We run packing, machine-tending and palletising lines in our own plants, and our own fitters repair them. We need a six-axis articulated robot arm to move cartons and machined parts between conveyors, machines and pallets.

1. Volume: 600 arms a year.
2. Payload: 12 kg including the gripper. Its centre of mass may lie 80 mm beyond the tool face and 50 mm off its axis, held still at any reach.
3. Reach: 1,400 mm from the base's turning axis to the wrist centre. The wrist centre must also come back to 500 mm in front of that axis, no higher than 650 mm above the mounting face.
4. The base turns at least 210° each way, with a mechanical end stop.
5. Speed: at least 150°/s on the three main axes and 250°/s on the wrist axes.
6. It returns to a taught point within 0.1 mm.
7. Mass: 70 kg at most.
8. The arm is no wider than 260 mm, covers included, to enter machine doors.
9. It stands on four M12 bolts on a 160 mm square. Tools follow ISO 9409-1-31.5-4-M5.
10. Two 6 mm air tubes and lines of 15, 8 and 6 poles reach the wrist inside the arm. Our valves need threaded fixing points on base and forearm.
11. If power fails, every axis holds.
12. Our separate cabinet supplies 200 V three-phase servo power, 24 V for brakes and signals, and 5 V.
13. Indoors, 5 to 40 °C, dry, some dust, two shifts.
14. One fitter changes any motor, belt or cable on site with hand tools in half a shift.
15. Price aim: 18,000 dollars without the cabinet.
16. The maker has general machining, sheet-metal, welding, assembly and test shops, and buys castings, forgings, extrusions, mouldings, electronics and drive parts from outside.

**Design reasoning**

**Twelve kilograms at full stretch**

The worst case is the arm held out level. 12 kg weighs 118 N. With the load's centre 80 mm beyond the tool face and 50 mm to the side, and the tool face 80 mm from the wrist centre, the load can hang √(160² + 50²) = 168 mm from the wrist.

I split the reach into a 100 mm offset at the shoulder and two links of 650 mm. Equal links fold back well, which the near target needs. The forearm's axis lies 30 mm above the elbow's, so the reach is 100 + 650 + √(650² + 30²) = 1,401 mm.

The elbow, J3, then carries 117.7 N × 0.819 m = 96 N m of load. The links add about 42 N m by estimate, so it holds 138 N m. The shoulder, J2, carries 118 × 1.47 = 173 N m, and about 163 N m of its own links: 336 N m.

**Drives that fit through a machine door**

Precision decides the reducers. A planetary gearbox with 3 arcminutes of play would let the tool face wander 1,380 × 3 / 3,438 = 1.2 mm at the shoulder alone. I take strain wave reducers on all six axes, each with a crossed roller bearing that carries the next link.

The 260 mm width decides where the motors go. A J2 motor in line with its reducer would stand 140 mm outside a cheek that is already 84 mm from the middle. That makes 224 + 84 = 308 mm before any cover. So the motor lies across the shoulder, between the cheeks, and a toothed belt under the left cover drives the reducer. The belt adds ratio as well: 51/28 × 120 = 219.

A 750 W motor gives 2.39 N m at 3,000 rpm. I count on 70% of that through belt and reducer: 2.387 × 218.6 × 0.7 = 365 N m, against the 336 needed. At 167°/s it runs at 6,080 rpm, of 6,500 allowed.

J3 has 400 W and a ratio of 180. Here the size 25 reducer sets the limit, 140 N m on average and 204 peak, against 138 held. That keeps the elbow slim, but a margin so thin stays open: if the links prove heavier, J3 needs a larger reducer.

J1 lifts nothing and only accelerates the arm. It gets 1,000 W, at 280 N m rated. J4, J5 and J6 each have a 150 W motor of the same type, which keeps down both price and spares. They give 40, 33 and 11 N m. J4 and J5 need about 20 N m for the load, and J6 needs 118 × 0.05 = 6 N m.

A J6 motor inside the wrist would be simpler than a belt and bevel gears. But the J5 reducer leaves 16 mm on one side of the J6 axis, and a 40 mm motor needs 20. It would have to stand ahead of that reducer: 40 + 92 + 28 = 160 mm to the tool face instead of 80. The extra 80 mm costs J3 another 9 N m, which it hasn't got. So both wrist motors lie in the fork, with a belt outside each cheek, and a mitre pair turns the J6 drive through the corner. J5 therefore drags J6 along, and the controller must cancel that.

**Cables through the joints**

Outside cables are ruled out, so the joints must be open in the middle. J1 and J4 have hollow reducers, with sleeves of 32 and 21 mm bore that keep the harness off the fast shafts. J2 and J3 are forks. The reducer is bolted to the left cheek, a ball bearing sits in the right, and the harness passes through that bearing's hollow trunnion.

The second bearing also steadies the link. J1's peak of 459 N m, taken across 131 mm between the J2 bearings, is at most a 3.5 kN pair.

A link with a trunnion can't enter a closed fork. The right cheek is therefore a separate plate, bolted on after the link. The bearing centres it, and one dowel in a slot only clocks it.

The harness is tied with each joint at mid-range. J3 travels 263°, so the 385 mm between its ties twist by 131.5 / 0.385 = 340° a metre. J1's stretch sees about 545° a metre, which is the one to life-test.

A fixed J1 stop would end the turn before 180° each way. Instead, a pin in the reducer's ring pushes a loose steel dog along a track in the base until the track ends. That gives ±240° with the stop a degree beyond. J2 and J3 have steel stops with rubber buffers.

**Hollow links at 600 a year**

The upper arm could be milled from solid, but its block measures about 620 × 148 × 148 mm and weighs 37 kg, most of it chips. At this price and volume the seven main links are cored sand castings in A356 aluminium, with 1° of draft and 2 mm of stock on machined faces. Die casting would need costly tools and could not form these closed hollows with plain steel cores.

The upper arm's waist is a tube 114 mm across with 6 mm walls. Even J2's full peak of 802 N m gives 802,000 / 52,200 mm³ = 15 MPa there. The windows above the waist still need a load test. Near the elbow the arm is scooped out, so that the forearm can fold 61° below level.

Cheek plates, the J4 flange and the wrist housing are milled from 6061-T6, because they are mostly precise faces and bores. Motor plates are laser-cut steel with slots that tension the belts. The covers are moulded ABS. The shoulder, elbow and fork covers each serve both sides, so one mould makes both. The tool flange is C45 steel, for threads that see many tool changes.

**Building and mending it**

The shoulder gets its J1 reducer on the bench, then goes onto the base and is bolted from below. The drum follows with the J2 reducer, then the right cheek, motor and belt. The upper arm bolts to the drum with four M8. Elbow, forearm and fork follow, and the wrist is built on the bench. The harness goes in before the ties and covers.

Most belts lie under covers held by four or seven screws. The J1 and J4 belts encircle the harness, which must come out first. It unplugs at the motors, at the battery board and at line plugs that pass the sleeves.

**Verdicts**

- Volume: the castings and mouldings are chosen for 600 a year.
- Payload: to be tested. By calculation J2 holds 336 of 365 N m and J3 138 of 140, a margin thinner than my estimate of the links is sure, so their masses must be worked out first. With the forearm level, a load held still may stand 90 mm out at most.
- Reach: met, 1,401 mm of 1,400 asked. Near point: met, 441 mm in front and 568 mm high (500 and 650 allowed) with the upper arm upright.
- Base turn: met, 240° each way against 210°, with a stop. The stop's strength isn't shown: a full-speed hit on its 8 mm pin has to be calculated.
- Speed: met by gearing, 167°/s at the slowest main axis (150 asked) and 300°/s at the slowest wrist axis (250 asked); to be tested at full load.
- Repeatability: to be tested.
- Mass: met, 63 kg of 70. Width: met, 2 × (84 + 33) = 234 mm of 260.
- Mounting: met, four holes for M12 on a 160 mm square. Tool face: met, with the M5 holes, pin hole, 20 mm recess and 40 mm outer pilot. Without the pilot, tools that centre on it wouldn't fit. It is 5 mm long, and the nose of the wrist housing ends 80 − 74 = 6 mm behind the tool face, so a tool that reaches 5 mm over the pilot clears the nose by 1 mm. A nose that ended 2 mm behind the face would be 3 mm in its way.
- Air and lines: met, two 6 mm tubes and lines of 15, 8 and 6 poles run inside to the fork. Fixing points: met, four M6 on the base and four M4 on the forearm.
- Holding without power: every motor has a spring brake, its torque still to be compared with the load and tested. But a torn belt would free its axis: either each loaded reducer gets a second brake, or you agree to rely on timed belt renewal, which I have yet to ask. J2 to J6 carry weight, so the repair manual, still to be written, must have the fitter prop the arm and gripper before a belt or motor comes off. It must also say when belts are renewed, an interval that the life test has yet to set.
- Cabinet supply: met, 200 V motors, 24 V brakes and lamp, 5 V encoders and boards.
- Heat, dust and two-shift life: to be tested.
- Repair in half a shift: to be tested; the J1 and J4 belts are the slow ones.
- Price: not costed. Castings, one motor type for three axes and two-sided covers serve it.
- Making: castings, mouldings, electronics and drive parts are bought; the maker's shops machine the castings, make the other parts and assemble the arm.

Three limits remain. J2's peak tilts the J1 bearing by an estimated 845 N m, of 849 allowed. An estimate can't settle that: the tilt needs a proper sum before release, and J2's peak must come down if it is over. The J4 bearing sees about 122 N m at rest, of 187, so the controller sets each move's acceleration by load and reach, to keep the tilt under 187. The wrist axes have no hard stops, only the controller's limits.

design.py (build123d, millimetres) builds the pieces and their assembly, and ends with product, the parts list, where each made piece names the folder of its shop programs. Part 1 of 4:

FILE: design.py
"""Six-axis arm, 12 kg payload, 1,400 mm reach. It points to -x; its left side, with the belts, is -y."""

import math
from collections import defaultdict, namedtuple
from functools import cache

from build123d import *


# ---------------------------------------------------------------- axes
SHOULDER_AHEAD, SHOULDER_HIGH = 100, 472
UPPER_ARM, ELBOW_RISE, FOREARM, WRIST = 650, 30, 650, 80
RANGES = {"J1": (-240, 240), "J2": (-135, 55), "J3": (-61, 202), "J4": (-200, 200), "J5": (-135, 135), "J6": (-360, 360)}
OVERRUN = 1  # degrees from the end of a range to its hard stop

# ---------------------------------------------------------------- shop sizes
DRAFT, STOCK = 1, 2  # castings: draft from the parting at y = 0, and stock on machined faces
MOULD_DRAFT = 1.5
LEAD = 0.5  # lead-in chamfer of bores and spigots
PLAY, SOFT_PRESS = 0.03, 0.1  # pilots and slip fits, off the shaft; the interference of an acetal bush
RING_PLAY = {"J1": 0.15, "J2": 0.05, "J3": 0.05}  # of the wide reducers. J1 has one bearing, in a milled seat; the other two seats are turned true to their trunnions
FLOAT = 0.5  # end play of a bearing that only supports
PITCH = {3: 0.5, 4: 0.7, 5: 0.8, 6: 1, 8: 1.25, 10: 1, 12: 1}
CLEARANCE = {3: 3.4, 4: 4.5, 5: 5.5, 6: 6.6, 8: 9, 12: 13.5}
COUNTERBORE = {3: 6.5, 4: 8, 5: 10, 6: 11}

# ---------------------------------------------------------------- bought drives
# Strain wave units, with the catalogue's bolt circles. z = 0 is the face that is bolted to the fixed link; the outer ring turns with the next link.
Reducer = namedtuple("Reducer", "size ratio outer inner spigot spigot_long high boss boss_high outer_circle inner_circle screw shaft bore pulley_at cord grams")
REDUCERS = {
    "J1": Reducer(40, 120, 170, 140, 100, 8, 30, 130, 10, 158, 122, 6, 45, 36, 26, 1.5, (2000, 3300, 1400)),
    "J2": Reducer(40, 120, 170, 140, 100, 8, 30, 140, 14, 158, 122, 6, 25, 0, 22, 1.5, (2000, 3550, 1300)),
    "J3": Reducer(25, 100, 110, 90, 60, 8, 24, 88, 8, 102, 77, 4, 15, 0, 21, 1.5, (700, 1050, 350)),
    "J4": Reducer(20, 80, 90, 75, 50, 6, 28, 70, 10, 84, 62, 3, 30, 24, 15, 1, (500, 730, 280)),
    "J5": Reducer(17, 100, 80, 64, 42, 4, 18, 62, 1, 74, 54, 3, 8, 0, 7, 1, (250, 340, 100)),
}
INPUT_BEARINGS = {"J1": (50, 65, 7), "J2": (30, 42, 7), "J3": (20, 32, 7), "J4": (35, 44, 5), "J5": (12, 21, 5), "J6": (15, 21, 4)}  # sealed, two on each wave generator; the second of J6 is the gear bearing
INNER_SCREWS, OUTER_SCREWS = 16, 12  # by friction they hold 1.4 times the peak torque
RING_GAP = 2  # between the fixed link and the turning ring
J6_OUTER, J6_LONG, J6_SPIGOT, J6_SPIGOT_LONG, J6_OUTPUT, J6_CIRCLE, J6_RATIO = 62, 21, 40, 8, 40, 55, 50
J6_SIZE, J6_O_RING, TOOL_SEAT = 17, (44, 1), 1.5
J6_RING = J6_LONG - TOOL_SEAT - 0.5
# Servo motors. z = 0 is the flange face, the shaft points to +z.
Motor = namedtuple("Motor", "watts frame flange stator brake encoder pilot circle screw shaft pulley_at plate grams")
MOTORS = {
    "J1": Motor(1000, 80, 7, 100, 34, 22, 70, 90, 5, 19, 7, 5, (2300, 750, 700, 150)),
    "J2": Motor(750, 80, 7, 84, 34, 22, 70, 90, 5, 19, 7, 5, (1750, 600, 700, 150)),
    "J3": Motor(400, 60, 6, 78, 32, 22, 50, 70, 4, 14, 6, 4, (900, 300, 400, 100)),
    "Wrist": Motor(150, 40, 5, 56, 22, 14, 30, 46, 3, 8, 7, 3, (380, 110, 170, 50)),
}
# T5 pulleys; a flanged one has a seat of FLANGE at each end. Their grooves are cut with an involute hob, and the belts are drawn without teeth
Pulley = namedtuple("Pulley", "teeth wide bore set_screw set_long flanged")
PULLEYS = {
    "Large motor pulley": Pulley(28, 20, 19, 5, 6, True),
    "J1 pulley": Pulley(41, 20, 45, 5, 6, False),
    "J2 pulley": Pulley(51, 20, 25, 5, 12, False),
    "J3 motor pulley": Pulley(20, 14, 14, 4, 4, True),
    "J3 pulley": Pulley(36, 14, 15, 5, 12, False),
    "J4 pulley": Pulley(27, 7, 30, 3, 4, False),
    "Small pulley": Pulley(18, 7, 8, 3, 6, True),
}
# Parallel keys, DIN 6885 A, by the shaft: wide, high, long, depth in the shaft. The two hollow shafts have a flat instead.
Key = namedtuple("Key", "wide high long sunk")
KEYS = {8: Key(2, 2, 8, 1.2), 14: Key(5, 5, 10, 3), 15: Key(5, 5, 10, 3), 19: Key(6, 6, 16, 3.5), 25: Key(8, 7, 16, 4)}
BELT_PITCH, CORD_HEIGHT, BELT_THICK, GROOVE_DEEP = 5, 0.42, 1, 1.95
HOB_MODULE, HOB_ANGLE, HOB_BACKLASH = 1.5, 25, 0.5
FLANGE, FLAT, STAKE = 1, 0.5, 0.5  # a pulley's flange; the flat on a shaft; the lip that is rolled into the flange's countersink

# ---------------------------------------------------------------- base: origin on the floor, on J1
FOOT, FOOT_HIGH, FOOT_BOLTS, REFERENCE_EDGE = 200, 20, 160, (98, 50)
COLUMN_R, COLUMN_TOP, BASE_WALL = 90, 249, 8
BOX_END, BOX_HALF, BOX_LOW, BOX_TOP = 222, 89, 8, 236
NICHE = ((62, 40, 104, 112), (91, 10, 122, 131))  # y, x from, x to, top: at its back and at its mouth
NICHE_WALL = 6  # how far the core stands back from a niche's slopes, which leaves them 9 thick
RIB_Z, RIB_BOSSES, RIB_FACE = 150, (-31, 57), 95
DECK_LOW, DECK_TOP, LIP_R = 212, 230, 86
# J1's stop: a pin in the reducer's ring runs in a groove of the deck, and pushes a dog to the end of a deeper track
DOG_R, DOG_WIDE, DOG_THICK, DOG_ARC, DOG_PLAY, PIN_GROOVE, DOG_TRACK, STOP_PIN = 79, 13.6, 12, 10, 0.2, 5, 11, (8, 20, 6.5)  # the pin: across, long, proud
FLOOR_OPENING, FLOOR_RECESS, FLOOR_RECESS_DEEP, MOTOR_FLOOR = 136, 160, 5, 15
LID_FROM, LID_THICK, LID_OPENING, REAR_OPENING = 96, 2, (104, 204, 65), (70, 28, 216)
J1_MOTOR_X, J1_MOTOR_Z, LARGE_PLATE, LARGE_PLATE_SCREWS = 154, 176, (84, 118), (24, 52)
CONNECTOR_PLATE = 4
REAR_DSUB, REAR_SOCKETS, REAR_AIR = (-48, 62), [(50, 66), (50, 44)], [(-62, 150), (-45, 150)]
# Power and signal come in by shells of two sizes, keyed differently, so that neither cable fits the other's socket.
Inlet = namedtuple("Inlet", "at flange screws barrel shell key")
INLETS = {"Main connector": Inlet((-48, 105), 42, 17, 26, 30, 90), "Signal connector": Inlet((48, 105), 34, 13, 20, 23, 210)}

# ---------------------------------------------------------------- shoulder and drum: origin on J2
SHOULDER_LOBE, SHOULDER_PITCH, SHOULDER_WAIST, SHOULDER_SLANT = 75, 150, 140, -55
SHOULDER_IN, SHOULDER_OUT, SHOULDER_COVER = 70, 84, 33  # the cheeks' faces, and the cover's depth
SHOULDER_COVER_SCREWS = [(a, b) for a in (3, 150) for b in (-69, 69)]
NECK_LOW, NECK_TOP, NECK_FLOOR, SHOULDER_BACK, DRUM_ROOM = -221, -147, -196, 168, 96
CENTRE_COVER = (86, 124, 10, -127)  # high, wide, deep, its middle
J2_BEARING, J3_BEARING, J5_BEARING, BEVEL_BEARING, GEAR_BEARING = (60, 78, 10), (50, 65, 7), (30, 37, 4), (8, 16, 5), (12, 28, 8)
J2_WAY, J3_WAY, LINER_WALL, LINER_LONG = 50, 40, 3, 23  # cable ways through the trunnions, and their liners
DRUM_R, DRUM_HALF, DRUM_WALL = 92, 68, 7
SEAM_AT, SEAM_TILT, SEAM_HALF, SEAM_SCREWS, SEAM_FLANGE = (12, 106), 10, 73, (62, 57), 12
J2_STOP, J2_STOP_SCREWS, J2_STOP_THICK = (90, 108, -29, 39, 11), (99, -20, 32), 15  # radii, angles from upright, slant of the ends
BUFFERS = {"J2": (18, 14, 6), "J3": (12, 5, 4)}  # on both ends of each stop: long, wide, thick
GAP_RING = 1

# ---------------------------------------------------------------- upper arm: origin on J2
ARM_AXIS, ARM_LEAN, ARM_WALL = 11, 1.8, 6
ARM_RADII = [(80, 88), (130, 83), (168, 75), (208, 64), (245, 58), (275, 57), (310, 60), (345, 69), (380, 80), (420, 90), (470, 94), (560, 95)]
ARM_FRONT = [(-62, 80), (-60, 125), (-46, 185), (-37, 245), (-38, 330), (-40, 448), (-40, 560)]
ARM_BACK = [(86, 80), (84, 125), (80, 200), (80, 560)]
ARM_SIDE = [(67, 80), (67, 135), (58, 235), (64, 335), (64, 560)]
ARM_FLUTE = (49, 46)  # the corner of the flutes over the four screws
HUMP_ROOM, HUMP_BACK, HUMP_SLOPE, SCOOP = 111, 91, 26, (-40, 448, 22, 62)  # clear of the elbow and of the rolling forearm; the scoop's tip, slope and radius
ELBOW_LOBE, ELBOW_PITCH, ELBOW_WAIST, ELBOW_SLANT = 62, 151, 900, -81
ELBOW_IN, ELBOW_OUT, ELBOW_COVER = 66, 80, 31
ELBOW_COVER_SCREWS = [(a, b) for a in (-7, 140) for b in (-56, 56)]
J3_CENTRES, J3_PLATE, J3_PLATE_SCREWS = 160, (64, 88), (17, 38)

# ---------------------------------------------------------------- elbow: origin on J3
ELBOW_HALF, ELBOW_HUB, ELBOW_FRONT, ELBOW_BACK, ELBOW_WALL = 58, 70, -90, 62, 6
TUBE_R, TUBE_HALF = 65, 59  # the section that the elbow and the forearm share, about J4; it rolls between the cheeks
REAR_COVER = [(0, -55, 81, 57, 30), (12, -54, 76, 56, 30), (26, -47, 62, 53, 28), (37, -33, 41, 46, 25), (43, -16, 20, 34, 15)]  # depth, low, high, half width, corner
REAR_COVER_SCREWS = [(y, z) for y in (-46, 46) for z in (-32, 52)]
J4_FACE, J4_WALL, J4_MOTOR, J4_CENTRES, J4_PLATE_SCREW = -66, 9, -36, 48, 26
J3_STOP, J3_STOP_SCREWS, J3_STOP_THICK = (58, 72, -107, -44, 0), (65, -99, -52), 6
J3_STOP_DOWELS, LUG_HIGH = (-85, -66), 7  # it meets a lug that is cast on the left cheek
J3_STOP_HOLE = 6.1  # both dowels bear in shear, so both holes are round, with room for the scatter of their distance
LAMP, ELBOW_PADS, ELBOW_TOP_SCREWS = (19, 17), [(x, y) for x in (-45, -12) for y in (-14, 14)], [(x, y) for x in (13, 25) for y in (-14, -2)]

# ---------------------------------------------------------------- forearm: origin on J4, over J3
ROOT_FROM, ROOT_TO, ROOT_SPIGOT, ROOT_SCREWS, ROOT_FLUTE, ROOT_FLANGE = -91, -103, 78, 42, 35, 10
FOREARM_END, FOREARM_WALL, FOREARM_PILOT, FOREARM_SEAT = -418, 4.5, 60, 8
FOREARM_ROWS = [(-96, 65, 59), (-150, 62, 56), (-220, 57.5, 52), (-290, 52, 47.5), (-330, 50, 45.5), (-360, 52, 47.5), (-390, 58, 53), (-425, 65, 58)]  # x, radius, half across the flats
FOREARM_PADS, HATCH = ((-186, 56), (-397, 56)), (-164, 84, 46, -58)  # x and top; middle, long, wide, its face

# ---------------------------------------------------------------- fork and wrist: origin on J5
FORK_R, FORK_IN, FORK_OUT, CROTCH, COLLAR_FROM, COLLAR_R, COLLAR_HALF = 48, 35, 41, 65, 220, 64, 57
FORK_FLARE, COLLAR_SCREWS = [(100, 48), (136, 53), (180, 53), (COLLAR_FROM + 10, 48)], (47, 20)
AIR_PAD, AIR_STUD, SPARE_PORTS = 55, 12, (182, 31.5)
NOSE_SWING = 43  # the crotch clears the nose, and a tool as wide as the flange, until they are so many degrees from the forearm
FORK_COVER = [(-52, 13), (38, 13, 120), (118, 32), (140, 32), (232, 11)]  # its height along the fork
FORK_COVER_WALL, FORK_COVER_GAP, SOCKET_STEP, SOCKET_AT = 2, 0.4, (115, 6), (23, 21)
FORK_COVER_SCREWS = [(-42, 0), *((x, z * s) for x, z in ((2, 42), (81, 42), (206, 44)) for s in (-1, 1))]
WRIST_MOTOR, WRIST_PLATE_SCREWS = (110, 21), [(-27, -12), (27, -13), (27, 13)]
HOOD_AT, HOOD_SLOPE, HOOD_HALF, AIR_ELBOWS, FORK_HATCH = (174, 60), 28, 27, (149, 29), (184, 56, 48, -58)
WRIST_R, WRIST_HALF, WRIST_FRONT, EAR, NOSE_R, NOSE_END = 47, 32, -42, (45, 14), 34, -74  # the nose ends 1 behind the foot of the tool flange's pilot
J6_SEAT, TOOL_FLANGE, TOOL_CIRCLE, TOOL_RECESS, TOOL_PILOT = -52, (61, 7), 31.5, (20, 4), (40, 5)  # holes, recess and outer pilot of ISO 9409-1-31.5-4-M5
BEVEL_MODULE, BEVEL_TEETH, BEVEL_FACE, BEVEL_BACK, BEVEL_HUB, BEVEL_SET_AT = 1.25, 20, 5, 22, 18, 17.5

# ---------------------------------------------------------------- boards
GYRO_BOARD, BATTERY_BOARD, BOARD_THICK, SPACER = (48, 26), (124, 50), 1.6, 4
BATTERY_BOARD_Z, GYRO_PLUG = 188, (12.5, 0)
BATTERY_INLETS, BATTERY_OUTLETS = [(-14, -5), (36, -5)], {**{f"J{k + 1}": (14 * k - 49, -18) for k in range(6)}, "shoulder gyro": (34, -18), "arm gyro": (45, -18), "lamp": (55, -18)}
CELL_AT, CELL_PEGS = (-24, 13), 17  # the middle of the cell's holder, and its two fixing holes
TIE_PLATE, TIE_SLOT, TIE_WAY = (20, 44, 2), 8, (24, 9, 2)  # the way for a cable tie under its plate: long, wide, deep
BRACKET_TIE, BRACKET_THICK, BASE_BRACKET, BRACKET_SCREWS = (-29.5, 71), 4, (16, 15), [(x, y) for x in (9, 21) for y in (2, 14)]  # where its tie lies; where it stands in the base
ELBOW_BRACKET, ELBOW_BRACKET_THICK, ELBOW_TIE = -23, 3, (19, 36)  # the y of its leg; its tie, behind J3 and under the roof
LINE_PLUGS = {"Power line plug": (13, 36), "User line plug": (9, 24)}  # mated pairs: across, long. They pass the sleeves
FORK_TIE, FORK_TIE_THICK, FORK_TIE_CIRCLE = (204, -13), 2, 52
EARTH_LUG, EARTH_AT = (2, 14), {"base": (-14, 70), "shoulder": (92, -18), "upper arm": (86, -14), "elbow": (46.5, 16), "forearm": (208, 0)}  # thick with its washer, long


# ================================================================ sketches and features
def polar(r, degrees, about=(0, 0)):
    return about[0] + r * math.cos(math.radians(degrees)), about[1] + r * math.sin(math.radians(degrees))


def slanted(spots, degrees, about=(0, 0)):
    """Spots given along and across a line that leaves `about` at that angle."""
    return [polar(b, degrees + 90, polar(a, degrees, about)) for a, b in spots]


def ring_of(circle, count, first=None):
    return [polar(circle / 2, (180 / count if first is None else first) + k * 360 / count) for k in range(count)]


def corners(a, b, about=(0, 0)):
    return [(about[0] + i * a, about[1] + j * b) for i in (-1, 1) for j in (-1, 1)]


def outline(*points):
    """A polygon; a third number is that corner's radius."""
    with BuildSketch() as sketch:
        Polygon(*(p[:2] for p in points), align=None)
        for p in points:
            if len(p) > 2:
                fillet(sketch.vertices().sort_by_distance((*p[:2], 0))[0], p[2])
    return sketch.sketch


def patch(a0, a1, b0, b1, r=0):
    return outline(*(p + (r,) * bool(r) for p in ((a0, b0), (a1, b0), (a1, b1), (a0, b1))))


def discs(r, *spots):
    with BuildSketch() as sketch:
        with Locations(*(spots or [(0, 0)])):
            Circle(r)
    return sketch.sketch


def slots(long, wide, *spots, angle=0):
    with BuildSketch() as sketch:
        with Locations(*spots):
            SlotOverall(long, wide, rotation=angle)
    return sketch.sketch


def upright(r, degrees):
    """A spot of a side view, by its angle back from upright."""
    return polar(r, 90 - degrees)


def curved_slot(r, wide, middle, degrees):
    with BuildSketch() as sketch:
        SlotArc(CenterArc((0, 0), r, middle - degrees / 2, degrees, mode=Mode.PRIVATE), wide)
    return sketch.sketch


def stop_arc(r0, r1, a0, a1, slant=0):
    with BuildSketch() as sketch:
        with BuildLine():
            inside = ThreePointArc(*(upright(r0, a) for a in (a0, (a0 + a1) / 2, a1)))
            outside = ThreePointArc(*(upright(r1, a) for a in (a0 - slant, (a0 + a1) / 2, a1 + slant)))
            Line(inside @ 0, outside @ 0)
            Line(inside @ 1, outside @ 1)
        make_face()
        fillet(sketch.vertices(), 1)
    return sketch.sketch


def stop_ends(r0, r1, a0, a1, slant=0):
    """The middle of each end face of a stop, and the angle at which it looks out."""
    for a, side in ((a0, -1), (a1, 1)):
        (x0, z0), (x1, z1) = upright(r0, a), upright(r1, a + side * slant)
        yield ((x0 + x1) / 2, (z0 + z1) / 2), math.degrees(math.atan2(z1 - z0, x1 - x0)) - side * 90


def kidney(r, pitch, waist):
    """Two lobes along x, joined by hollow arcs."""
    half = math.sqrt((r + waist) ** 2 - (pitch / 2) ** 2)
    a, b = pitch / 2 * r / (r + waist), half * r / (r + waist)
    with BuildSketch() as sketch:
        with BuildLine():
            ThreePointArc((a, b), (-r, 0), (a, -b))
            ThreePointArc((a, -b), (pitch / 2, waist - half), (pitch - a, -b))
            ThreePointArc((pitch - a, -b), (pitch + r, 0), (pitch - a, b))
            ThreePointArc((pitch - a, b), (pitch / 2, half - waist), (a, b))
        make_face()
    return sketch.sketch


def under_curve(points, floor=0):
    """The area between a smooth curve and the line y = floor."""
    with BuildSketch() as sketch:
        with BuildLine():
            Spline(*points)
            Polyline(points[-1], (points[-1][0], floor), (points[0][0], floor), points[0])
        make_face()
    return sketch.sketch


def facing(way, at=0):
    """The plane at that coordinate, looking along an axis. Its own two axes are the next two that are left, in the order x, y, z."""
    axis, sign = way[1], 1 if way[0] == "+" else -1
    return Facing({"X": Plane.YZ.offset(at), "Y": Plane.XZ.offset(-at), "Z": Plane.XY.offset(at)}[axis], -sign if axis == "Y" else sign)


Facing = namedtuple("Facing", "plane out")


def prism(sketch, plane, start, end, mode=Mode.ADD, taper=0):
    """The sketch, drawn on the plane, from one distance along its normal to another."""
    with BuildPart() as block:
        extrude(sketch, abs(end - start), dir=(0, 0, 1), taper=taper)
        if block.part.center().Z * (end - start) < 0:
            mirror(about=Plane.XY, mode=Mode.REPLACE)
    add(plane.offset(start) * block.part, mode=mode)


def along_x(sketch, x0, x1, mode=Mode.ADD):
    prism(sketch, Plane.YZ, x0, x1, mode)


def along_y(sketch, y0, y1, mode=Mode.ADD, taper=0):
    prism(sketch, Plane.XZ, -y0, -y1, mode, taper)


def along_z(sketch, z0, z1, mode=Mode.ADD, taper=0):
    prism(sketch, Plane.XY, z0, z1, mode, taper)


def drafted(sketch, left, right=None, mode=Mode.ADD):
    """A side view, drawn out to both sides of the parting with the foundry's draft."""
    with BuildPart() as both:
        along_y(sketch, 0, -left, taper=DRAFT)
        along_y(sketch, 0, right or left, taper=DRAFT)
    add(both.part, mode=mode)


def turned(points, plane=Plane.XY, mode=Mode.ADD):
    """A half section (radius, height), revolved about the plane's normal."""
    with BuildPart() as round_part:
        revolve(Plane.XZ * outline(*points), Axis.Z)
    add(plane * round_part.part, mode=mode)


def outward(face):
    return face.plane if face.out > 0 else Plane(face.plane.origin, face.plane.x_dir, -face.plane.z_dir)


def seat(face, d, deep, at=(0, 0)):
    """A bore with its lead-in."""
    plane = outward(Facing(face.plane.shift_origin(face.plane.from_local_coords(at)), face.out))
    turned([(0, 8), (d / 2 + LEAD, 8), (d / 2 + LEAD, 0), (d / 2, -LEAD), (d / 2, -deep), (0, -deep)], plane, Mode.SUBTRACT)


def spigot(face, d, long):
    turned([(0, -1), (d / 2, -1), (d / 2, long - LEAD), (d / 2 - LEAD, long), (0, long)], outward(face))


# A row of like holes in one face. thread: its size, if tapped; sunk: a counterbore's diameter and depth; cone: a countersink's diameter.
Holes = namedtuple("Holes", "face spots d deep thread through reamed sunk cone", defaults=(0, False, False, None, 0))


def tapped(face, spots, size, deep, through=False):
    return Holes(face, spots, size, deep, size, through)


def cleared(face, spots, size, deep, sunk=0):
    return Holes(face, spots, CLEARANCE[size], deep, through=True, sunk=sunk and (COUNTERBORE[size], sunk))


def reamed(face, spots, d, deep, through=False):
    return Holes(face, spots, d, deep, through=through, reamed=True)


def mouths(row, lift=0):
    """The place of each hole, its z out of the metal."""
    plane = outward(row.face)
    return [Plane(row.face.plane.from_local_coords(spot) + plane.z_dir * lift, plane.x_dir, plane.z_dir).location for spot in row.spots]


def drill(rows):
    with BuildPart() as tools:
        for row in rows.values():
            with Locations(*mouths(row, 0.5)):
                Cylinder(row.d / 2, row.deep + 0.5 + 0.5 * row.through, align=(Align.CENTER, Align.CENTER, Align.MAX))
                if row.sunk:
                    Cylinder(row.sunk[0] / 2, row.sunk[1] + 0.5, align=(Align.CENTER, Align.CENTER, Align.MAX))
                if row.cone:
                    Cone(0, row.cone / 2 + 0.5, row.cone / 2 + 0.5, align=(Align.CENTER, Align.CENTER, Align.MAX))
    add(tools.part, mode=Mode.SUBTRACT)


def threads(*rows):
    return [{"male": False, "d": r.thread, "pitch": PITCH[r.thread], "from": list(a.position), "to": list(b.position)} for r in rows for a, b in zip(mouths(r), mouths(r, -r.deep))]


def inner_spots(joint, used=True):
    """Four of J4's holes stay empty: the seat of J3 is in the driver's way."""
    return [(a, b) for a, b in ring_of(REDUCERS[joint].inner_circle, INNER_SCREWS) if not (used and joint == "J4" and abs(b) < 10)]


def outer_spots(joint, about=(0, 0), used=True):
    """Two of J5's holes stay empty: they lie in line with the way for the mitre gear."""
    spots = ring_of(REDUCERS[joint].outer_circle, OUTER_SCREWS, 0 if joint == "J5" else None)
    return [(about[0] + a, about[1] + b) for a, b in spots if not (used and abs(b) < 1)]


CUT, KEEP = Mode.SUBTRACT, Mode.INTERSECT
ALL = patch(-900, 900, -900, 900)


# ================================================================ base
J1, J2, J3, J4, J5 = REDUCERS.values()
DOG_TRAVEL = RANGES["J1"][1] + OVERRUN - 180 + DOG_ARC / 2 + math.degrees(2 * math.asin((DOG_WIDE + STOP_PIN[0]) / 4 / DOG_R))
PIN_WAY = discs(LIP_R) - discs(2 * DOG_R - LIP_R)
DOG_WAY = curved_slot(DOG_R, DOG_WIDE + 2 * DOG_PLAY, 180, DOG_ARC + 2 * DOG_TRAVEL - 2 * math.degrees(DOG_PLAY / DOG_R))
J1_LEDGES = [patch(J1_MOTOR_X - 38, J1_MOTOR_X + 38, s * 46, s * 62) for s in (-1, 1)]
BASE_HOLES = {
    "foot": cleared(facing("-Z"), corners(FOOT_BOLTS / 2, FOOT_BOLTS / 2), 12, FOOT_HIGH),
    "dowels": reamed(facing("-Z"), [(-88, 0), (88, 0)], 8, 10),
    "floor": tapped(facing("-Z", FLOOR_RECESS_DEEP), ring_of((FLOOR_OPENING + FLOOR_RECESS) / 2, 4), 4, 9),
    "deck": cleared(facing("+Z", DECK_TOP), inner_spots("J1"), J1.screw, DECK_TOP - DECK_LOW + STOCK),
    "motor": tapped(facing("+Z", J1_MOTOR_Z), corners(*LARGE_PLATE_SCREWS, (J1_MOTOR_X, 0)), 5, 12, True),
    "lid": tapped(facing("+Z", BOX_TOP), [(112, -74), (112, 74), (209, -74), (209, 0), (209, 74)], 4, 9, True),
    "rear": tapped(facing("+X", BOX_END), [(y, z) for y in (-77, 77) for z in (30, 120, 210)], 4, 9, True),
    "left rib": tapped(facing("-Y", -RIB_FACE), [(x, RIB_Z) for x in RIB_BOSSES], 6, 9),
    "right rib": tapped(facing("+Y", RIB_FACE), [(x, RIB_Z) for x in RIB_BOSSES], 6, 9),
}


@cache
def base_body():
    extra = STOCK + 1.6
    with BuildPart() as foot:
        drafted(patch(-FOOT / 2 - 1, FOOT / 2 + 1, -extra, FOOT_HIGH + 0.5), FOOT / 2)
        along_z(outline(*((x * a, y * b) for a, b, way in ((1, 1, 1), (-1, 1, -1), (-1, -1, 1), (1, -1, -1)) for x, y in ((110, 83), (83, 110))[::way])), -10, 30, KEEP)
    with BuildPart() as column:
        along_z(discs(COLUMN_R), 5, COLUMN_TOP + 10)
        drafted(patch(-100, 100, 0, COLUMN_TOP + extra), 100, mode=KEEP)
    with BuildPart() as base:
        drafted(patch(0, BOX_END + extra, BOX_LOW - extra, BOX_TOP + extra, 2), BOX_HALF)
        for side in (-1, 1):  # niches over the rear bolts
            loft([Plane.XZ.offset(-side * y) * patch(x0, x1, -10, top, 4) for y, x0, x1, top in NICHE], mode=CUT)
        add(column.part)
        add(foot.part)
        for side in (-1, 1):
            along_y(slots(RIB_BOSSES[1] - RIB_BOSSES[0] + 18, 18, (sum(RIB_BOSSES) / 2, RIB_Z)), side * 78, side * (RIB_FACE - 2), taper=3)
            along_y(discs(11, *((x, RIB_Z) for x in RIB_BOSSES)), side * 76, side * RIB_FACE, taper=3)
        along_y(patch(-12, 12, 168, 205, 3), 84, COLUMN_R + 2, taper=5)  # pad for the rating plate
    return base.part


@cache
def base_room():
    """What the cores leave open."""
    r, half, top = COLUMN_R - BASE_WALL, BOX_HALF - BASE_WALL, BOX_TOP - 9
    with BuildPart() as box:
        along_y(outline((30, 19), (BOX_END - 9, 19, 5), (BOX_END - 9, top), (98, top, 5), (98, DECK_LOW - 3), (30, DECK_LOW - 3)), -half, half)
        for side in (-1, 1):  # the wall follows the niches
            loft([Plane.XZ.offset(side * (BASE_WALL - y)) * patch(0, x1 + NICHE_WALL, -10, high + NICHE_WALL, BASE_WALL) for y, _, x1, high in NICHE], mode=CUT)
    with BuildPart() as room:
        turned([(0, -25), (FLOOR_OPENING / 2, -25), (FLOOR_OPENING / 2, 17), (r, 17, 5), (r, DECK_LOW - STOCK, 5), (J1.spigot / 2 - STOCK, DECK_LOW - STOCK), (J1.spigot / 2 - STOCK, DECK_TOP + STOCK),
                (LIP_R - STOCK, DECK_TOP + STOCK), (LIP_R - STOCK, COLUMN_TOP + 25), (0, COLUMN_TOP + 25)])
        add(box.part)
        along_y(patch(J1_MOTOR_X - 36, BOX_END - 9, MOTOR_FLOOR, 40, 4), -54, 54)  # well under the motor's encoder
        along_z(patch(*LID_OPENING[:2], -LID_OPENING[2], LID_OPENING[2], 8), top - 5, BOX_TOP + 25)
        along_x(patch(-REAR_OPENING[0], REAR_OPENING[0], *REAR_OPENING[1:], 10), BOX_END - 15, BOX_END + 25)
        for side, ledge in zip((-1, 1), J1_LEDGES):  # ledges for the J1 motor plate
            along_z(patch(J1_MOTOR_X - 38, J1_MOTOR_X + 38, side * 46, side * 90), J1_MOTOR_Z - 12, J1_MOTOR_Z - 3, CUT)
            along_z(ledge, J1_MOTOR_Z - 4, J1_MOTOR_Z + STOCK, CUT)
        for side in (-1, 1):
            along_y(discs(9, *((x, RIB_Z) for x in RIB_BOSSES[:1])), side * 74, side * 90, CUT)
    return room.part


@cache
def make_base():
    with BuildPart() as base:
        add(base_body())
        add(base_room(), mode=CUT)
        along_z(ALL, -10, 0, CUT)
        along_z(patch(FOOT / 2 + 1.5, 300, -100, 100), -1, BOX_LOW, CUT)
        along_z(patch(-130, -REFERENCE_EDGE[0], -REFERENCE_EDGE[1], REFERENCE_EDGE[1], 10), -1, FOOT_HIGH + 1, CUT)
        along_z(discs(FLOOR_RECESS / 2), -1, FLOOR_RECESS_DEEP, CUT)
        along_z(ALL, COLUMN_TOP, 300, CUT)
        along_z(ALL - discs(COLUMN_R + 1), BOX_TOP, 300, CUT)
        along_x(ALL, BOX_END, 300, CUT)
        along_z(discs(LIP_R), DECK_TOP, 300, CUT)
        along_z(PIN_WAY, DECK_TOP - PIN_GROOVE, DECK_TOP, CUT)
        along_z(DOG_WAY, DECK_TOP - DOG_TRACK, DECK_TOP, CUT)
        seat(facing("+Z", DECK_TOP), J1.spigot, DECK_TOP - DECK_LOW + 4)
        along_z(discs(J1.inner_circle / 2 + 7), DECK_LOW - 5, DECK_LOW, CUT)
        along_z(patch(J1_MOTOR_X - 45, J1_MOTOR_X + 45, -64, 64), J1_MOTOR_Z, J1_MOTOR_Z + 5, CUT)
        drill(BASE_HOLES)
    return base.part


# ================================================================ shoulder
J2_MOTOR = polar(SHOULDER_PITCH, SHOULDER_SLANT)
J1_AXIS = (SHOULDER_AHEAD, 0)
J1_SEAT = DECK_TOP + J1.high - SHOULDER_HIGH


def on_shoulder(spots):
    return slanted(spots, SHOULDER_SLANT)


def shoulder_outline(grow=0):
    return Rot(0, 0, SHOULDER_SLANT) * kidney(SHOULDER_LOBE + grow, SHOULDER_PITCH, SHOULDER_WAIST - grow)


J2_WINDOW = Rot(0, 0, SHOULDER_SLANT) * patch(SHOULDER_PITCH - 43, SHOULDER_PITCH + 45, -42, 42, 7)
SHOULDER_CHEEK_SCREWS = [polar(61, SHOULDER_SLANT + a, J2_MOTOR) for a in (-112, -72, 4, 36, 68, 112)]
SHOULDER_DOWELS = [polar(61, SHOULDER_SLANT + 52, J2_MOTOR)]
SHOULDER_CHEEK_WINDOW = discs(45, J2_MOTOR) + patch(J2_MOTOR[0] - 20, J2_MOTOR[0] + 20, J2_MOTOR[1] - 63, J2_MOTOR[1], 12)
CENTRE_COVER_SCREWS = corners(CENTRE_COVER[1] / 2 - 9, CENTRE_COVER[0] / 2 - 9)
SHOULDER_HOLES = {
    "J1": tapped(facing("-Z", J1_SEAT), outer_spots("J1", J1_AXIS), J1.screw, 12.2),  # their flat floors stop short of the right cheek's relief
    "J2": cleared(facing("-Y", -SHOULDER_OUT), on_shoulder(inner_spots("J2")), J2.screw, SHOULDER_OUT - SHOULDER_IN, 6),
    "motor": tapped(facing("-Y", -SHOULDER_OUT), on_shoulder(corners(*LARGE_PLATE_SCREWS, (SHOULDER_PITCH, 0))), 5, 12),
    "cover": tapped(facing("-Y", -SHOULDER_OUT), on_shoulder(SHOULDER_COVER_SCREWS), 4, 10),
    "cheek": tapped(facing("+Y", SHOULDER_IN), SHOULDER_CHEEK_SCREWS, 6, 13),
    "dowels": reamed(facing("+Y", SHOULDER_IN), SHOULDER_DOWELS, 6, 8),
    "centre cover": tapped(facing("+X", SHOULDER_BACK), [(y, z + CENTRE_COVER[3]) for y, z in CENTRE_COVER_SCREWS], 4, 9),
}


def barrel_outline(wall=0):
    """The side view of the motor housing between the cheeks."""
    back = SHOULDER_BACK + (STOCK + 1.2 if not wall else -wall - 2)
    shape = discs(SHOULDER_LOBE + 1.2 - wall, J2_MOTOR) + outline((3 + wall * 1.3, -134, 2), (42 + wall / 2, -182 + wall), (back, -182 + wall), (back, -80 - wall, 6), (100, -58 - wall), (34 + wall, -80 - wall / 2))
    lowest = polar(DRUM_ROOM + wall, SHOULDER_SLANT)  # the drum's flanks come down on these two slopes
    return shape - outline(polar(200, 38, lowest), (*lowest, 60), polar(200, 211, lowest), (-100, 100))


@cache
def shoulder_body():
    extra = STOCK + 1.6
    with BuildPart() as shoulder:
        turned([(0, NECK_LOW - 8), (COLUMN_R, NECK_LOW - 8), (COLUMN_R, NECK_TOP - 4, 8), (0, NECK_TOP + 8)], Plane.XY.shift_origin(J1_AXIS))
        drafted(outline((-5, NECK_LOW - 8), (18, NECK_LOW - 8), (18, -166), (9, -170), (-5, -193)), 11)  # lug on the front of the neck
        drafted(patch(-20, 220, NECK_LOW - extra, 0), 100, mode=KEEP)
        drafted(barrel_outline(), SHOULDER_IN + 2, SHOULDER_IN + STOCK)
        along_y(shoulder_outline(0.3), -SHOULDER_IN - 1.5, -SHOULDER_OUT - STOCK, taper=DRAFT)
        along_y(discs(J2.inner / 2 + 2), -SHOULDER_IN - 2, -SHOULDER_IN + STOCK)
        along_y(discs(J2.spigot / 2 - STOCK), -SHOULDER_OUT - STOCK, -SHOULDER_IN + STOCK, CUT, 2 * DRAFT)
    return shoulder.part


@cache
def shoulder_room():
    """What the cores leave open."""
    with BuildPart() as room:
        along_z(discs(COLUMN_R - 9, J1_AXIS) & patch(0, SHOULDER_BACK - 6, -SHOULDER_IN + 1, SHOULDER_IN - 15), NECK_FLOOR, -170)
        along_y(barrel_outline(8), 6 - SHOULDER_IN, SHOULDER_IN - 14)
        along_y(barrel_outline(8) & shoulder_outline(-6), -SHOULDER_IN, 0)
        along_z(discs(J1.boss / 2 + 3, J1_AXIS), NECK_LOW - 25, NECK_FLOOR + 1)
        along_y(J2_WINDOW, -SHOULDER_OUT - 25, -SHOULDER_IN + 1)
        along_y(SHOULDER_CHEEK_WINDOW, SHOULDER_IN - 16, SHOULDER_IN + 25)
        along_x(patch(-44, 44, CENTRE_COVER[3] - 28, CENTRE_COVER[3] + 28, 10), SHOULDER_BACK - 20, SHOULDER_BACK + 45)
    return room.part


SHOULDER_RELIEF = shoulder_outline(1) + patch(-20, 200, -160, -40)
BACK_RELIEF = CENTRE_COVER[3] - CENTRE_COVER[0] / 2 - 2


@cache
def make_shoulder():
    with BuildPart() as shoulder:
        add(shoulder_body())
        add(shoulder_room(), mode=CUT)
        along_z(ALL, NECK_LOW - 20, NECK_LOW, CUT)
        seat(facing("-Z", NECK_LOW), J1.outer, J1_SEAT - NECK_LOW, J1_AXIS)
        along_y(SHOULDER_RELIEF, -SHOULDER_OUT, -100, CUT)
        along_y(SHOULDER_RELIEF + patch(-20, 200, -185, -40), SHOULDER_IN, 100, CUT)
        along_y(discs(J2.inner / 2 + 6), -SHOULDER_IN, -SHOULDER_IN + 5, CUT)
        along_y(discs(J2.spigot / 2), -SHOULDER_IN, -SHOULDER_OUT, CUT)
        along_x(patch(-100, 100, BACK_RELIEF, 0), SHOULDER_BACK, 220, CUT)
        drill(SHOULDER_HOLES)
    return shoulder.part


def board_spots(size, along, across):
    return [(along + s * (size[0] / 2 - 4), across) for s in (-1, 1)]


def tie_spots(along):
    return [(along, s * (TIE_PLATE[1] / 2 - 5)) for s in (-1, 1)]


SHOULDER_GYRO, SHOULDER_TIE = (76, -40), 72
SHOULDER_CHEEK_HOLES = {
    "screws": cleared(facing("+Y", SHOULDER_OUT), SHOULDER_CHEEK_SCREWS, 6, SHOULDER_OUT - SHOULDER_IN, 6),
    "cover": tapped(facing("+Y", SHOULDER_OUT), on_shoulder(SHOULDER_COVER_SCREWS), 4, 10),
    "gyro": tapped(facing("+Y", SHOULDER_OUT), on_shoulder(board_spots(GYRO_BOARD, *SHOULDER_GYRO)), 3, 9),
    "tie": tapped(facing("+Y", SHOULDER_OUT), on_shoulder(tie_spots(SHOULDER_TIE)), 4, 10),
    "earth": tapped(facing("+Y", SHOULDER_OUT), on_shoulder([EARTH_AT["shoulder"]]), 4, 10),
}


def tie_way(row):
    (x0, z0), (x1, z1) = row.spots
    return slots(*TIE_WAY[:2], ((x0 + x1) / 2, (z0 + z1) / 2), angle=math.degrees(math.atan2(z1 - z0, x1 - x0)))


def dowel_slot(row, axis=(0, 0)):
    """For the row's last dowel. It points at what centres the piece, a bearing or the first dowel, so that this one only clocks it."""
    x, z = row.spots[-1][0] - axis[0], row.spots[-1][1] - axis[1]
    return slots(row.d + 3, row.d + PLAY, (x, z), angle=math.degrees(math.atan2(z, x)))


DOWEL_SLOT_DEEP = 8.5


def cheek_plate(shape, window, y0, y1, bearing, holes, slot=None):
    """The right cheek of a fork: it closes the fork after the link is in, and holds the second bearing."""
    with BuildPart() as cheek:
        along_y(shape - window, y0, y1)
        seat(facing("-Y", y0), bearing[1], bearing[2] + FLOAT)
        along_y(discs(bearing[1] / 2 - (bearing[1] - bearing[0]) / 6), y0, y1, CUT)
        if slot:
            along_y(slot, y0, y0 + DOWEL_SLOT_DEEP, CUT)
        if "tie" in holes:
            along_y(tie_way(holes["tie"]), y1 - TIE_WAY[2], y1, CUT)
        drill(holes)
    return cheek.part


def shoulder_cheek_sizes():
    return shoulder_outline(), SHOULDER_CHEEK_WINDOW, SHOULDER_IN, SHOULDER_OUT, J2_BEARING, SHOULDER_CHEEK_HOLES, dowel_slot(SHOULDER_HOLES["dowels"])


@cache
def make_shoulder_cheek():
    return cheek_plate(*shoulder_cheek_sizes())


# ================================================================ drum
SEAM = Plane((SEAM_AT[0], 0, SEAM_AT[1]), (math.cos(math.radians(SEAM_TILT)), 0, -math.sin(math.radians(SEAM_TILT))), (math.sin(math.radians(SEAM_TILT)), 0, math.cos(math.radians(SEAM_TILT))))
SEAM_DOWELS, SEAM_OPENING = [(-58, 0), (58, 0)], patch(-42, 42, -38, 44, 15)
J2_RING_SEAT = J2.high - SHOULDER_IN


def on_seam(spots):
    return slanted(spots, -SEAM_TILT, SEAM_AT)


DRUM_HOLES = {
    "J2": tapped(facing("-Y", J2_RING_SEAT), on_shoulder(outer_spots("J2")), J2.screw, 13),
    "stop": tapped(facing("-Y", -DRUM_HALF), [upright(J2_STOP_SCREWS[0], a) for a in J2_STOP_SCREWS[1:]], 8, 16),
    "arm": tapped(Facing(SEAM, 1), corners(*SEAM_SCREWS), 8, 18),
    "dowels": reamed(Facing(SEAM, 1), SEAM_DOWELS, 6, 8),
}


def drum_outline(r, half, top):
    ends = on_seam([(half, top), (-half, top)])
    touch = [polar(r, math.degrees(math.atan2(z, x) + s * math.acos(r / math.hypot(x, z)))) for (x, z), s in zip(ends, (-1, 1))]
    with BuildSketch() as sketch:
        with BuildLine():
            Polyline(touch[0], *ends, touch[1])
            ThreePointArc(touch[1], (0, -r), touch[0])
        make_face()
    return sketch.sketch


@cache
def drum_body():
    with BuildPart() as drum:
        drafted(drum_outline(DRUM_R + 0.6, SEAM_HALF + 0.6, STOCK + 1.2), DRUM_HALF + STOCK, DRUM_HALF)
        along_y(discs(J2_BEARING[0] / 2 + 5), DRUM_HALF - 1, SHOULDER_IN + J2_BEARING[2] + STOCK, taper=2)
    return drum.part


@cache
def drum_room():
    """What the cores leave open."""
    with BuildPart() as room:
        along_y(drum_outline(DRUM_R - DRUM_WALL, SEAM_HALF - 8, -12), J2_RING_SEAT + 16, DRUM_HALF - 8)
        prism(patch(-80, 80, 46, 80) - patch(-50, 50, 0, 90), SEAM, -23, 0, CUT)  # bosses for the arm's screws
        along_y(discs(J2.boss / 2 + 1), J2_RING_SEAT - 5, J2_RING_SEAT + 17)
        along_y(discs(J2.outer / 2 - STOCK), -DRUM_HALF - 25, J2_RING_SEAT - STOCK)
        along_y(discs(J2_WAY / 2 - STOCK), DRUM_HALF - 9, SHOULDER_OUT + 22)
        prism(SEAM_OPENING, SEAM, -13, 25)
        prism(patch(-42, 42, -52, -20, 8), SEAM, -17, -11)
    return room.part


def trunnion(bearing, y0, way):
    """Turns a cast boss down to its bearing's seat and shoulder, and bores it for its liner."""
    r, end = bearing[0] / 2, y0 + bearing[2]
    turned([(r + 2.5, y0 - 2), (r + 12, y0 - 2), (r + 12, end + 5), (0, end + 5), (0, end), (r - LEAD, end), (r, end - LEAD), (r, y0), (r + 2.5, y0)], outward(facing("+Y")), CUT)
    seat(facing("+Y", end), way, LINER_LONG)


@cache
def make_drum():
    with BuildPart() as drum:
        add(drum_body())
        add(drum_room(), mode=CUT)
        along_y(ALL, -DRUM_HALF, -90, CUT)
        seat(facing("-Y", -DRUM_HALF), J2.outer, DRUM_HALF + J2_RING_SEAT)
        trunnion(J2_BEARING, SHOULDER_IN, J2_WAY)
        prism(ALL, SEAM, 0, 10, CUT)
        drill(DRUM_HOLES)
    return drum.part


# ================================================================ upper arm
J3_AXIS = (0, UPPER_ARM)


def on_arm(spots):
    return slanted(spots, ELBOW_SLANT, J3_AXIS)


def elbow_outline(grow=0):
    return Pos(*J3_AXIS) * Rot(0, 0, ELBOW_SLANT) * kidney(ELBOW_LOBE + grow, ELBOW_PITCH, ELBOW_WAIST - grow)


J3_MOTOR = on_arm([(J3_CENTRES, 0)])[0]
J3_WINDOW = Pos(*J3_MOTOR) * Rot(0, 0, ELBOW_SLANT) * patch(-35, 35, -32, 32, 6)
ARM_CHEEK_SCREWS, ARM_DOWELS = on_arm([(128, -41), (160, -46), (191, -30), (191, 30), (163, 45)]), on_arm([(178, 39)])
ARM_CHEEK_BOSS = 18  # it carries the cheek's seat out under the screw nearest J3
ARM_CHEEK_WINDOW = Pos(*J3_MOTOR) * Rot(0, 0, ELBOW_SLANT) * (discs(27) + patch(0, 43, -18, 18, 10))
ARM_FLUTES = [outline(*on_seam([(s * (ARM_FLUTE[0] + 9), SEAM_FLANGE + 125)]), (*on_seam([(s * ARM_FLUTE[0], SEAM_FLANGE)])[0], 6), *on_seam([(s * 100, SEAM_FLANGE), (s * 100, SEAM_FLANGE + 125)])) for s in (-1, 1)]
SEAM_SLOT = dowel_slot(DRUM_HOLES["dowels"])
UPPER_ARM_HOLES = {
    "drum": cleared(Facing(SEAM, -1), corners(*SEAM_SCREWS), 8, SEAM_FLANGE),
    "dowel": reamed(Facing(SEAM, -1), SEAM_DOWELS[:1], 6, 9),
    "J3": cleared(facing("-Y", -ELBOW_OUT), on_arm(inner_spots("J3")), J3.screw, ELBOW_OUT - ELBOW_IN, 5),
    "motor": tapped(facing("-Y", -ELBOW_OUT), on_arm(corners(*J3_PLATE_SCREWS, (J3_CENTRES, 0))), 4, 11),
    "cover": tapped(facing("-Y", -ELBOW_OUT), on_arm(ELBOW_COVER_SCREWS), 4, 10),
    "cheek": tapped(facing("+Y", ELBOW_IN), ARM_CHEEK_SCREWS, 5, 11),
    "cheek dowels": reamed(facing("+Y", ELBOW_IN), ARM_DOWELS, 5, 8),
}


# The inner face of the left cheek is milled wherever the elbow and the rolling forearm sweep it.
CHEEK_RELIEF = discs(HUMP_ROOM - 18, J3_AXIS) + outline(*((*spot, 11) for spot in slanted([(0, 0), (0, 18 - HUMP_BACK), (150, 18 - HUMP_BACK), (150, 0)], -HUMP_SLOPE, J3_AXIS)))

def stop_lug(stock=0):
    """It fills what the J3 stop and its buffers leave of the circle; as cast, its ends are round."""
    (r0, r1, a0, a1, _), (down, up) = J3_STOP, RANGES["J3"]
    a0, a1 = a1 + up + OVERRUN, a0 + 360 + down - OVERRUN
    if stock:
        return Pos(*J3_AXIS) * curved_slot((r0 + r1) / 2, r1 - r0 + 2 * stock, 90 - (a0 + a1) / 2, a1 - a0 - 6)
    buffers = [Pos(*at) * Rot(0, 0, way) * patch(-BUFFERS["J3"][2], 5, -15, 15) for at, way in stop_ends(r0, r1, a0, a1)]
    return Pos(*J3_AXIS) * (stop_arc(r0, r1, a0, a1) - buffers)


def arm_waist(wall):
    """The hourglass with its four flats, up to the hump over the J3 motor."""
    lean = Pos(ARM_AXIS, 0, 0) * Rot(0, ARM_LEAN, 0)
    back = polar(HUMP_BACK + wall, 270 - HUMP_SLOPE, J3_AXIS)
    with BuildPart() as waist:
        revolve(lean * (Plane.ZX * under_curve([(z, r - wall) for z, r in ARM_RADII])), Axis(lean.position, lean.z_axis.direction))
        side_view = outline(*((x + wall, z) for x, z in ARM_FRONT), *((x - wall, z) for x, z in ARM_BACK[::-1]))
        side_view -= [discs(HUMP_ROOM + wall, J3_AXIS), outline(polar(170, -HUMP_SLOPE, back), polar(-150, -HUMP_SLOPE, back), (100, 700)), outline(*on_seam([(-120, 6), (120, 6), (120, -80), (-120, -80)]))]
        drafted(side_view, 72, mode=KEEP)
        along_x(outline(*((y - wall, z) for y, z in ARM_SIDE), *((wall - y, z) for y, z in ARM_SIDE[::-1])), -100, 130, KEEP)
    return waist.part


def arm_scoop(wall=0):
    x, z, slope, r = SCOOP
    with BuildPart() as scoop:
        prism(discs(r + wall, (-r, 0)), Plane((x, 0, z), (math.cos(math.radians(slope)), 0, -math.sin(math.radians(slope))), (math.sin(math.radians(slope)), 0, math.cos(math.radians(slope)))), -20, 130)
        along_y(ALL, -60 - wall, 60 + wall, KEEP)
    return scoop.part


@cache
def upper_arm_body():
    """Without the scoop, which a core forms."""
    with BuildPart() as arm:
        add(arm_waist(0))
        drafted(outline(*on_seam([(-SEAM_HALF - 0.6, -STOCK - 1.2), (SEAM_HALF + 0.6, -STOCK - 1.2), (SEAM_HALF + 0.6, SEAM_FLANGE + 3), (-SEAM_HALF - 0.6, SEAM_FLANGE + 3)])), DRUM_HALF - 0.2)
        along_y(elbow_outline(0.3) - outline(*on_arm([(120, -70), (220, -70), (220, 70), (120, 70)])), -ELBOW_IN + STOCK, -ELBOW_OUT + 4, taper=DRAFT)
        along_y(elbow_outline(0.6), -ELBOW_IN + 3, -ELBOW_OUT - STOCK, taper=DRAFT)
        along_y(stop_lug(STOCK + 0.5), -ELBOW_IN, -ELBOW_IN + LUG_HIGH + STOCK, taper=2)
        along_y(discs(J3.spigot / 2 - STOCK, J3_AXIS), -ELBOW_OUT - STOCK, -ELBOW_IN + 3, CUT, 2 * DRAFT)
        along_y(elbow_outline() & patch(-38, 78, 400, 512), ELBOW_IN - 4, ELBOW_IN + STOCK, taper=3)
        along_y(discs(ARM_CHEEK_BOSS / 2, ARM_CHEEK_SCREWS[0]), ELBOW_IN - 4, ELBOW_IN + STOCK, taper=3)
    return arm.part


@cache
def upper_arm_room():
    """What the cores leave open."""
    with BuildPart() as room:
        add(arm_waist(ARM_WALL))
        add(arm_scoop(ARM_WALL - 1), mode=CUT)
        prism(ALL, SEAM, -10, SEAM_FLANGE, CUT)
        for a, b in corners(1, 1):
            prism(patch(a * (ARM_FLUTE[0] - 6), a * 100, b * (ARM_FLUTE[1] - 6), b * 100), SEAM, 0, 110, CUT)
        along_y(patch(-60, 100, 436, 560), ELBOW_IN - 13, 70, CUT)
        prism(SEAM_OPENING & patch(-50, 50, -38, 38, 15), SEAM, -25, SEAM_FLANGE + 5)
        along_y(J3_WINDOW, -ELBOW_OUT - 25, -ELBOW_IN)
        along_y(Pos(*J3_MOTOR) * Rot(0, 0, ELBOW_SLANT) * patch(-35, 35, -32, 32, 28), -ELBOW_IN - 1, 34)  # room for the motor to slide
        along_y(ARM_CHEEK_WINDOW, 45, ELBOW_IN + 25)
    return room.part


@cache
def make_upper_arm():
    with BuildPart() as arm:
        add(upper_arm_body())
        add(arm_scoop(), mode=CUT)
        add(upper_arm_room(), mode=CUT)
        prism(ALL, SEAM, -10, 0, CUT)
        prism(SEAM_SLOT, SEAM, 0, DOWEL_SLOT_DEEP, CUT)
        for flute in ARM_FLUTES:
            for side in (-1, 1):
                along_y(flute, side * ARM_FLUTE[1], side * 90, CUT)
        along_y(ALL, -ELBOW_OUT, -100, CUT)
        along_y(patch(-100, 150, 400, 800), ELBOW_IN, 100, CUT)
        along_y(CHEEK_RELIEF - stop_lug(), -ELBOW_IN, -50, CUT)
        along_y(CHEEK_RELIEF, LUG_HIGH - ELBOW_IN, -50, CUT)
        seat(facing("+Y", -ELBOW_IN), J3.spigot, 20, J3_AXIS)
        drill(UPPER_ARM_HOLES)
    return arm.part


ARM_GYRO, ARM_TIE = (72, -38), 121
ARM_CHEEK_HOLES = {
    "screws": cleared(facing("+Y", ELBOW_OUT), ARM_CHEEK_SCREWS, 5, ELBOW_OUT - ELBOW_IN, 5),
    "cover": tapped(facing("+Y", ELBOW_OUT), on_arm(ELBOW_COVER_SCREWS), 4, 10),
    "gyro": tapped(facing("+Y", ELBOW_OUT), on_arm(board_spots(GYRO_BOARD, *ARM_GYRO)), 3, 9),
    "tie": tapped(facing("+Y", ELBOW_OUT), on_arm(tie_spots(ARM_TIE)), 4, 10),
    "earth": tapped(facing("+Y", ELBOW_OUT), on_arm([EARTH_AT["upper arm"]]), 4, 10),
}


def elbow_cheek_sizes():
    """Moved to lie round J3."""
    down = Pos(0, -UPPER_ARM)
    holes = {name: row._replace(spots=[(x, z - UPPER_ARM) for x, z in row.spots]) for name, row in ARM_CHEEK_HOLES.items()}
    return down * elbow_outline(), down * ARM_CHEEK_WINDOW, ELBOW_IN, ELBOW_OUT, J3_BEARING, holes, dowel_slot(UPPER_ARM_HOLES["cheek dowels"], J3_AXIS)


@cache
def make_elbow_cheek():
    return cheek_plate(*elbow_cheek_sizes())


# ================================================================ elbow
ELBOW_TOP = ELBOW_RISE + TUBE_HALF
ELBOW_ROOF = ELBOW_TOP - ELBOW_WALL
J3_RING_SEAT = J3.high - ELBOW_IN
J4_AXIS, J4_MOTOR_Z = (0, ELBOW_RISE), ELBOW_RISE - J4_CENTRES
J4_PLATE_FACE = J4_MOTOR - MOTORS["Wrist"].plate
J4_SET_SCREW = J4_FACE + J4.pulley_at + PULLEYS["J4 pulley"].wide / 2
J4_PADS = patch(-J4_PLATE_SCREW - 4.3, J4_PLATE_SCREW + 7, J4_MOTOR_Z - 16, J4_MOTOR_Z + 16, 10)
ELBOW_HOLES = {
    "J3": tapped(facing("-Y", J3_RING_SEAT), slanted(outer_spots("J3"), ELBOW_SLANT), J3.screw, 9),
    "stop": tapped(facing("-Y", -ELBOW_HALF), [upright(J3_STOP_SCREWS[0], a) for a in J3_STOP_SCREWS[1:]], 5, 13),
    "stop dowels": reamed(facing("-Y", -ELBOW_HALF), [upright(J3_STOP_SCREWS[0], a) for a in J3_STOP_DOWELS], 6, 9),
    "earth": tapped(facing("+X", ELBOW_BACK), [EARTH_AT["elbow"]], 4, 10, True),
    "J4": cleared(facing("-X", J4_FACE), [(y, z + ELBOW_RISE) for y, z in inner_spots("J4")], J4.screw, J4_WALL + STOCK),
    "motor": tapped(facing("+X", J4_PLATE_FACE), [(s * J4_PLATE_SCREW, J4_MOTOR_Z) for s in (-1, 1)], 3, 9),
    "cover": tapped(facing("+X", ELBOW_BACK), REAR_COVER_SCREWS, 4, 9),
    "lamp": tapped(facing("+Z", ELBOW_TOP), [LAMP], 12, 10, True),
    "tie": cleared(facing("+Z", ELBOW_TOP), ELBOW_TOP_SCREWS, 3, 8),
    "plug": tapped(facing("+Z", ELBOW_TOP), [(J4_SET_SCREW, 0)], 5, 7, True),
}


def tube_section(r, half, wide=None):
    """Round, with four flats."""
    return discs(r) & patch(-(wide or half), wide or half, -half, half)


def elbow_side(wall):
    back = ELBOW_BACK + (STOCK + 1 if not wall else -10)
    top = ELBOW_TOP + (STOCK + 0.5 if not wall else -wall)
    front = ELBOW_FRONT - STOCK - 1 if not wall else J4_FACE + J4_WALL + STOCK
    return (discs(ELBOW_HUB + 0.5 - wall) & patch(-100, back, -100, 0)) + outline((front, ELBOW_RISE - TUBE_HALF + wall), (0, -40), (12, wall - ELBOW_HUB + 1), (back, wall - 57), (back, top - 9), (40, top, 30), (front, top))


@cache
def elbow_body():
    with BuildPart() as elbow:
        drafted(elbow_side(0), ELBOW_HALF + STOCK, ELBOW_HALF)
        along_x(discs(TUBE_R, (0, ELBOW_RISE)) + patch(-70, 70, -80, ELBOW_RISE + 20), -100, 100, KEEP)
        for side in (-1, 1):  # the lower corners are round ahead of the hub
            prism(patch(side * 20, side * 70, -40, ELBOW_RISE) - discs(TUBE_R, (0, ELBOW_RISE)), Plane.YZ, -100, -ELBOW_HUB, CUT)
        along_y(discs(J3_BEARING[0] / 2 + 5), ELBOW_HALF - 1, ELBOW_IN + J3_BEARING[2] + STOCK, taper=2)
    return elbow.part


@cache
def elbow_room():
    """What the cores leave open."""
    with BuildPart() as room:
        along_y(elbow_side(ELBOW_WALL), -ELBOW_HALF + ELBOW_WALL, ELBOW_HALF - ELBOW_WALL)
        along_x(discs(TUBE_R - ELBOW_WALL, (0, ELBOW_RISE)) + patch(-70, 70, -80, ELBOW_RISE + 20), J4_FACE + J4_WALL + STOCK, 100, KEEP)
        along_y(discs(J3.outer / 2 + 5), -60, J3_RING_SEAT + 11, CUT)
        along_y(stop_arc(J3_STOP[0] - 3, J3_STOP[1], *J3_STOP[2:]) & patch(-100, 0, 0, 100), -60, 16 - ELBOW_HALF, CUT)  # pad behind the stop
        for side in (-1, 1):
            along_x(patch(side * (J4_PLATE_SCREW - 5), side * (J4_PLATE_SCREW + 5), -60, J4_MOTOR_Z + 5, 3), J4_FACE, J4_PLATE_FACE - 1.5, CUT)
            along_x(patch(side * (J4_PLATE_SCREW - 5), side * (J4_PLATE_SCREW + 5), J4_MOTOR_Z - 5, J4_MOTOR_Z + 5, 3), J4_FACE, J4_PLATE_FACE + STOCK, CUT)
        along_x(discs(7, *REAR_COVER_SCREWS), ELBOW_BACK - 13, ELBOW_BACK, CUT)
        along_z(discs(12, LAMP), ELBOW_ROOF - 10, ELBOW_ROOF)  # a flat for the lamp's nut
        along_y(discs(J3.boss / 2 + 1), J3_RING_SEAT - 5, J3_RING_SEAT + 12)
        along_y(discs(J3.outer / 2 - STOCK), -ELBOW_HALF - 25, J3_RING_SEAT - STOCK)
        along_y(discs(J3_WAY / 2 - STOCK), ELBOW_HALF - 8, ELBOW_OUT + 18)
        along_x(patch(-31, 39, -45, 68, 10), ELBOW_BACK - 20, ELBOW_BACK + 25)
        along_x(discs(J4.spigot / 2 - STOCK, J4_AXIS), J4_FACE - 5, J4_FACE + 15)
        along_x(discs(J4.outer / 2, J4_AXIS), ELBOW_FRONT - 25, J4_FACE - STOCK)
    return room.part


@cache
def make_elbow():
    with BuildPart() as elbow:
        add(elbow_body())
        add(elbow_room(), mode=CUT)
        along_y(ALL, -ELBOW_HALF, -90, CUT)
        seat(facing("-Y", -ELBOW_HALF), J3.outer, ELBOW_HALF + J3_RING_SEAT)
        trunnion(J3_BEARING, ELBOW_IN, J3_WAY)
        along_x(ALL, -110, ELBOW_FRONT, CUT)
        along_x(discs(J4.outer / 2 + 2, J4_AXIS), -110, J4_FACE, CUT)
        seat(facing("-X", J4_FACE), J4.spigot, J4_WALL + 3, J4_AXIS)
        along_x(discs(J4.inner_circle / 2 + 3.5, J4_AXIS), J4_FACE + J4_WALL, J4_FACE + J4_WALL + 4, CUT)
        along_x(ALL, ELBOW_BACK, 90, CUT)
        along_x(J4_PADS, J4_PLATE_FACE, J4_PLATE_FACE + 4, CUT)
        along_z(ALL - [patch(x - 4, x + 4, y - 8, y + 8, 2) for x, y in ELBOW_PADS], ELBOW_TOP, 110, CUT)
        along_z(ALL, ELBOW_TOP + 1, 110, CUT)
        drill(ELBOW_HOLES)
    return elbow.part


# ================================================================ forearm
ROOT_SPOTS, ROOT_DOWEL = corners(ROOT_SCREWS, ROOT_SCREWS), [(0, 51)]
ROOT_SECTION = tube_section(TUBE_R, TUBE_HALF, ELBOW_HALF)
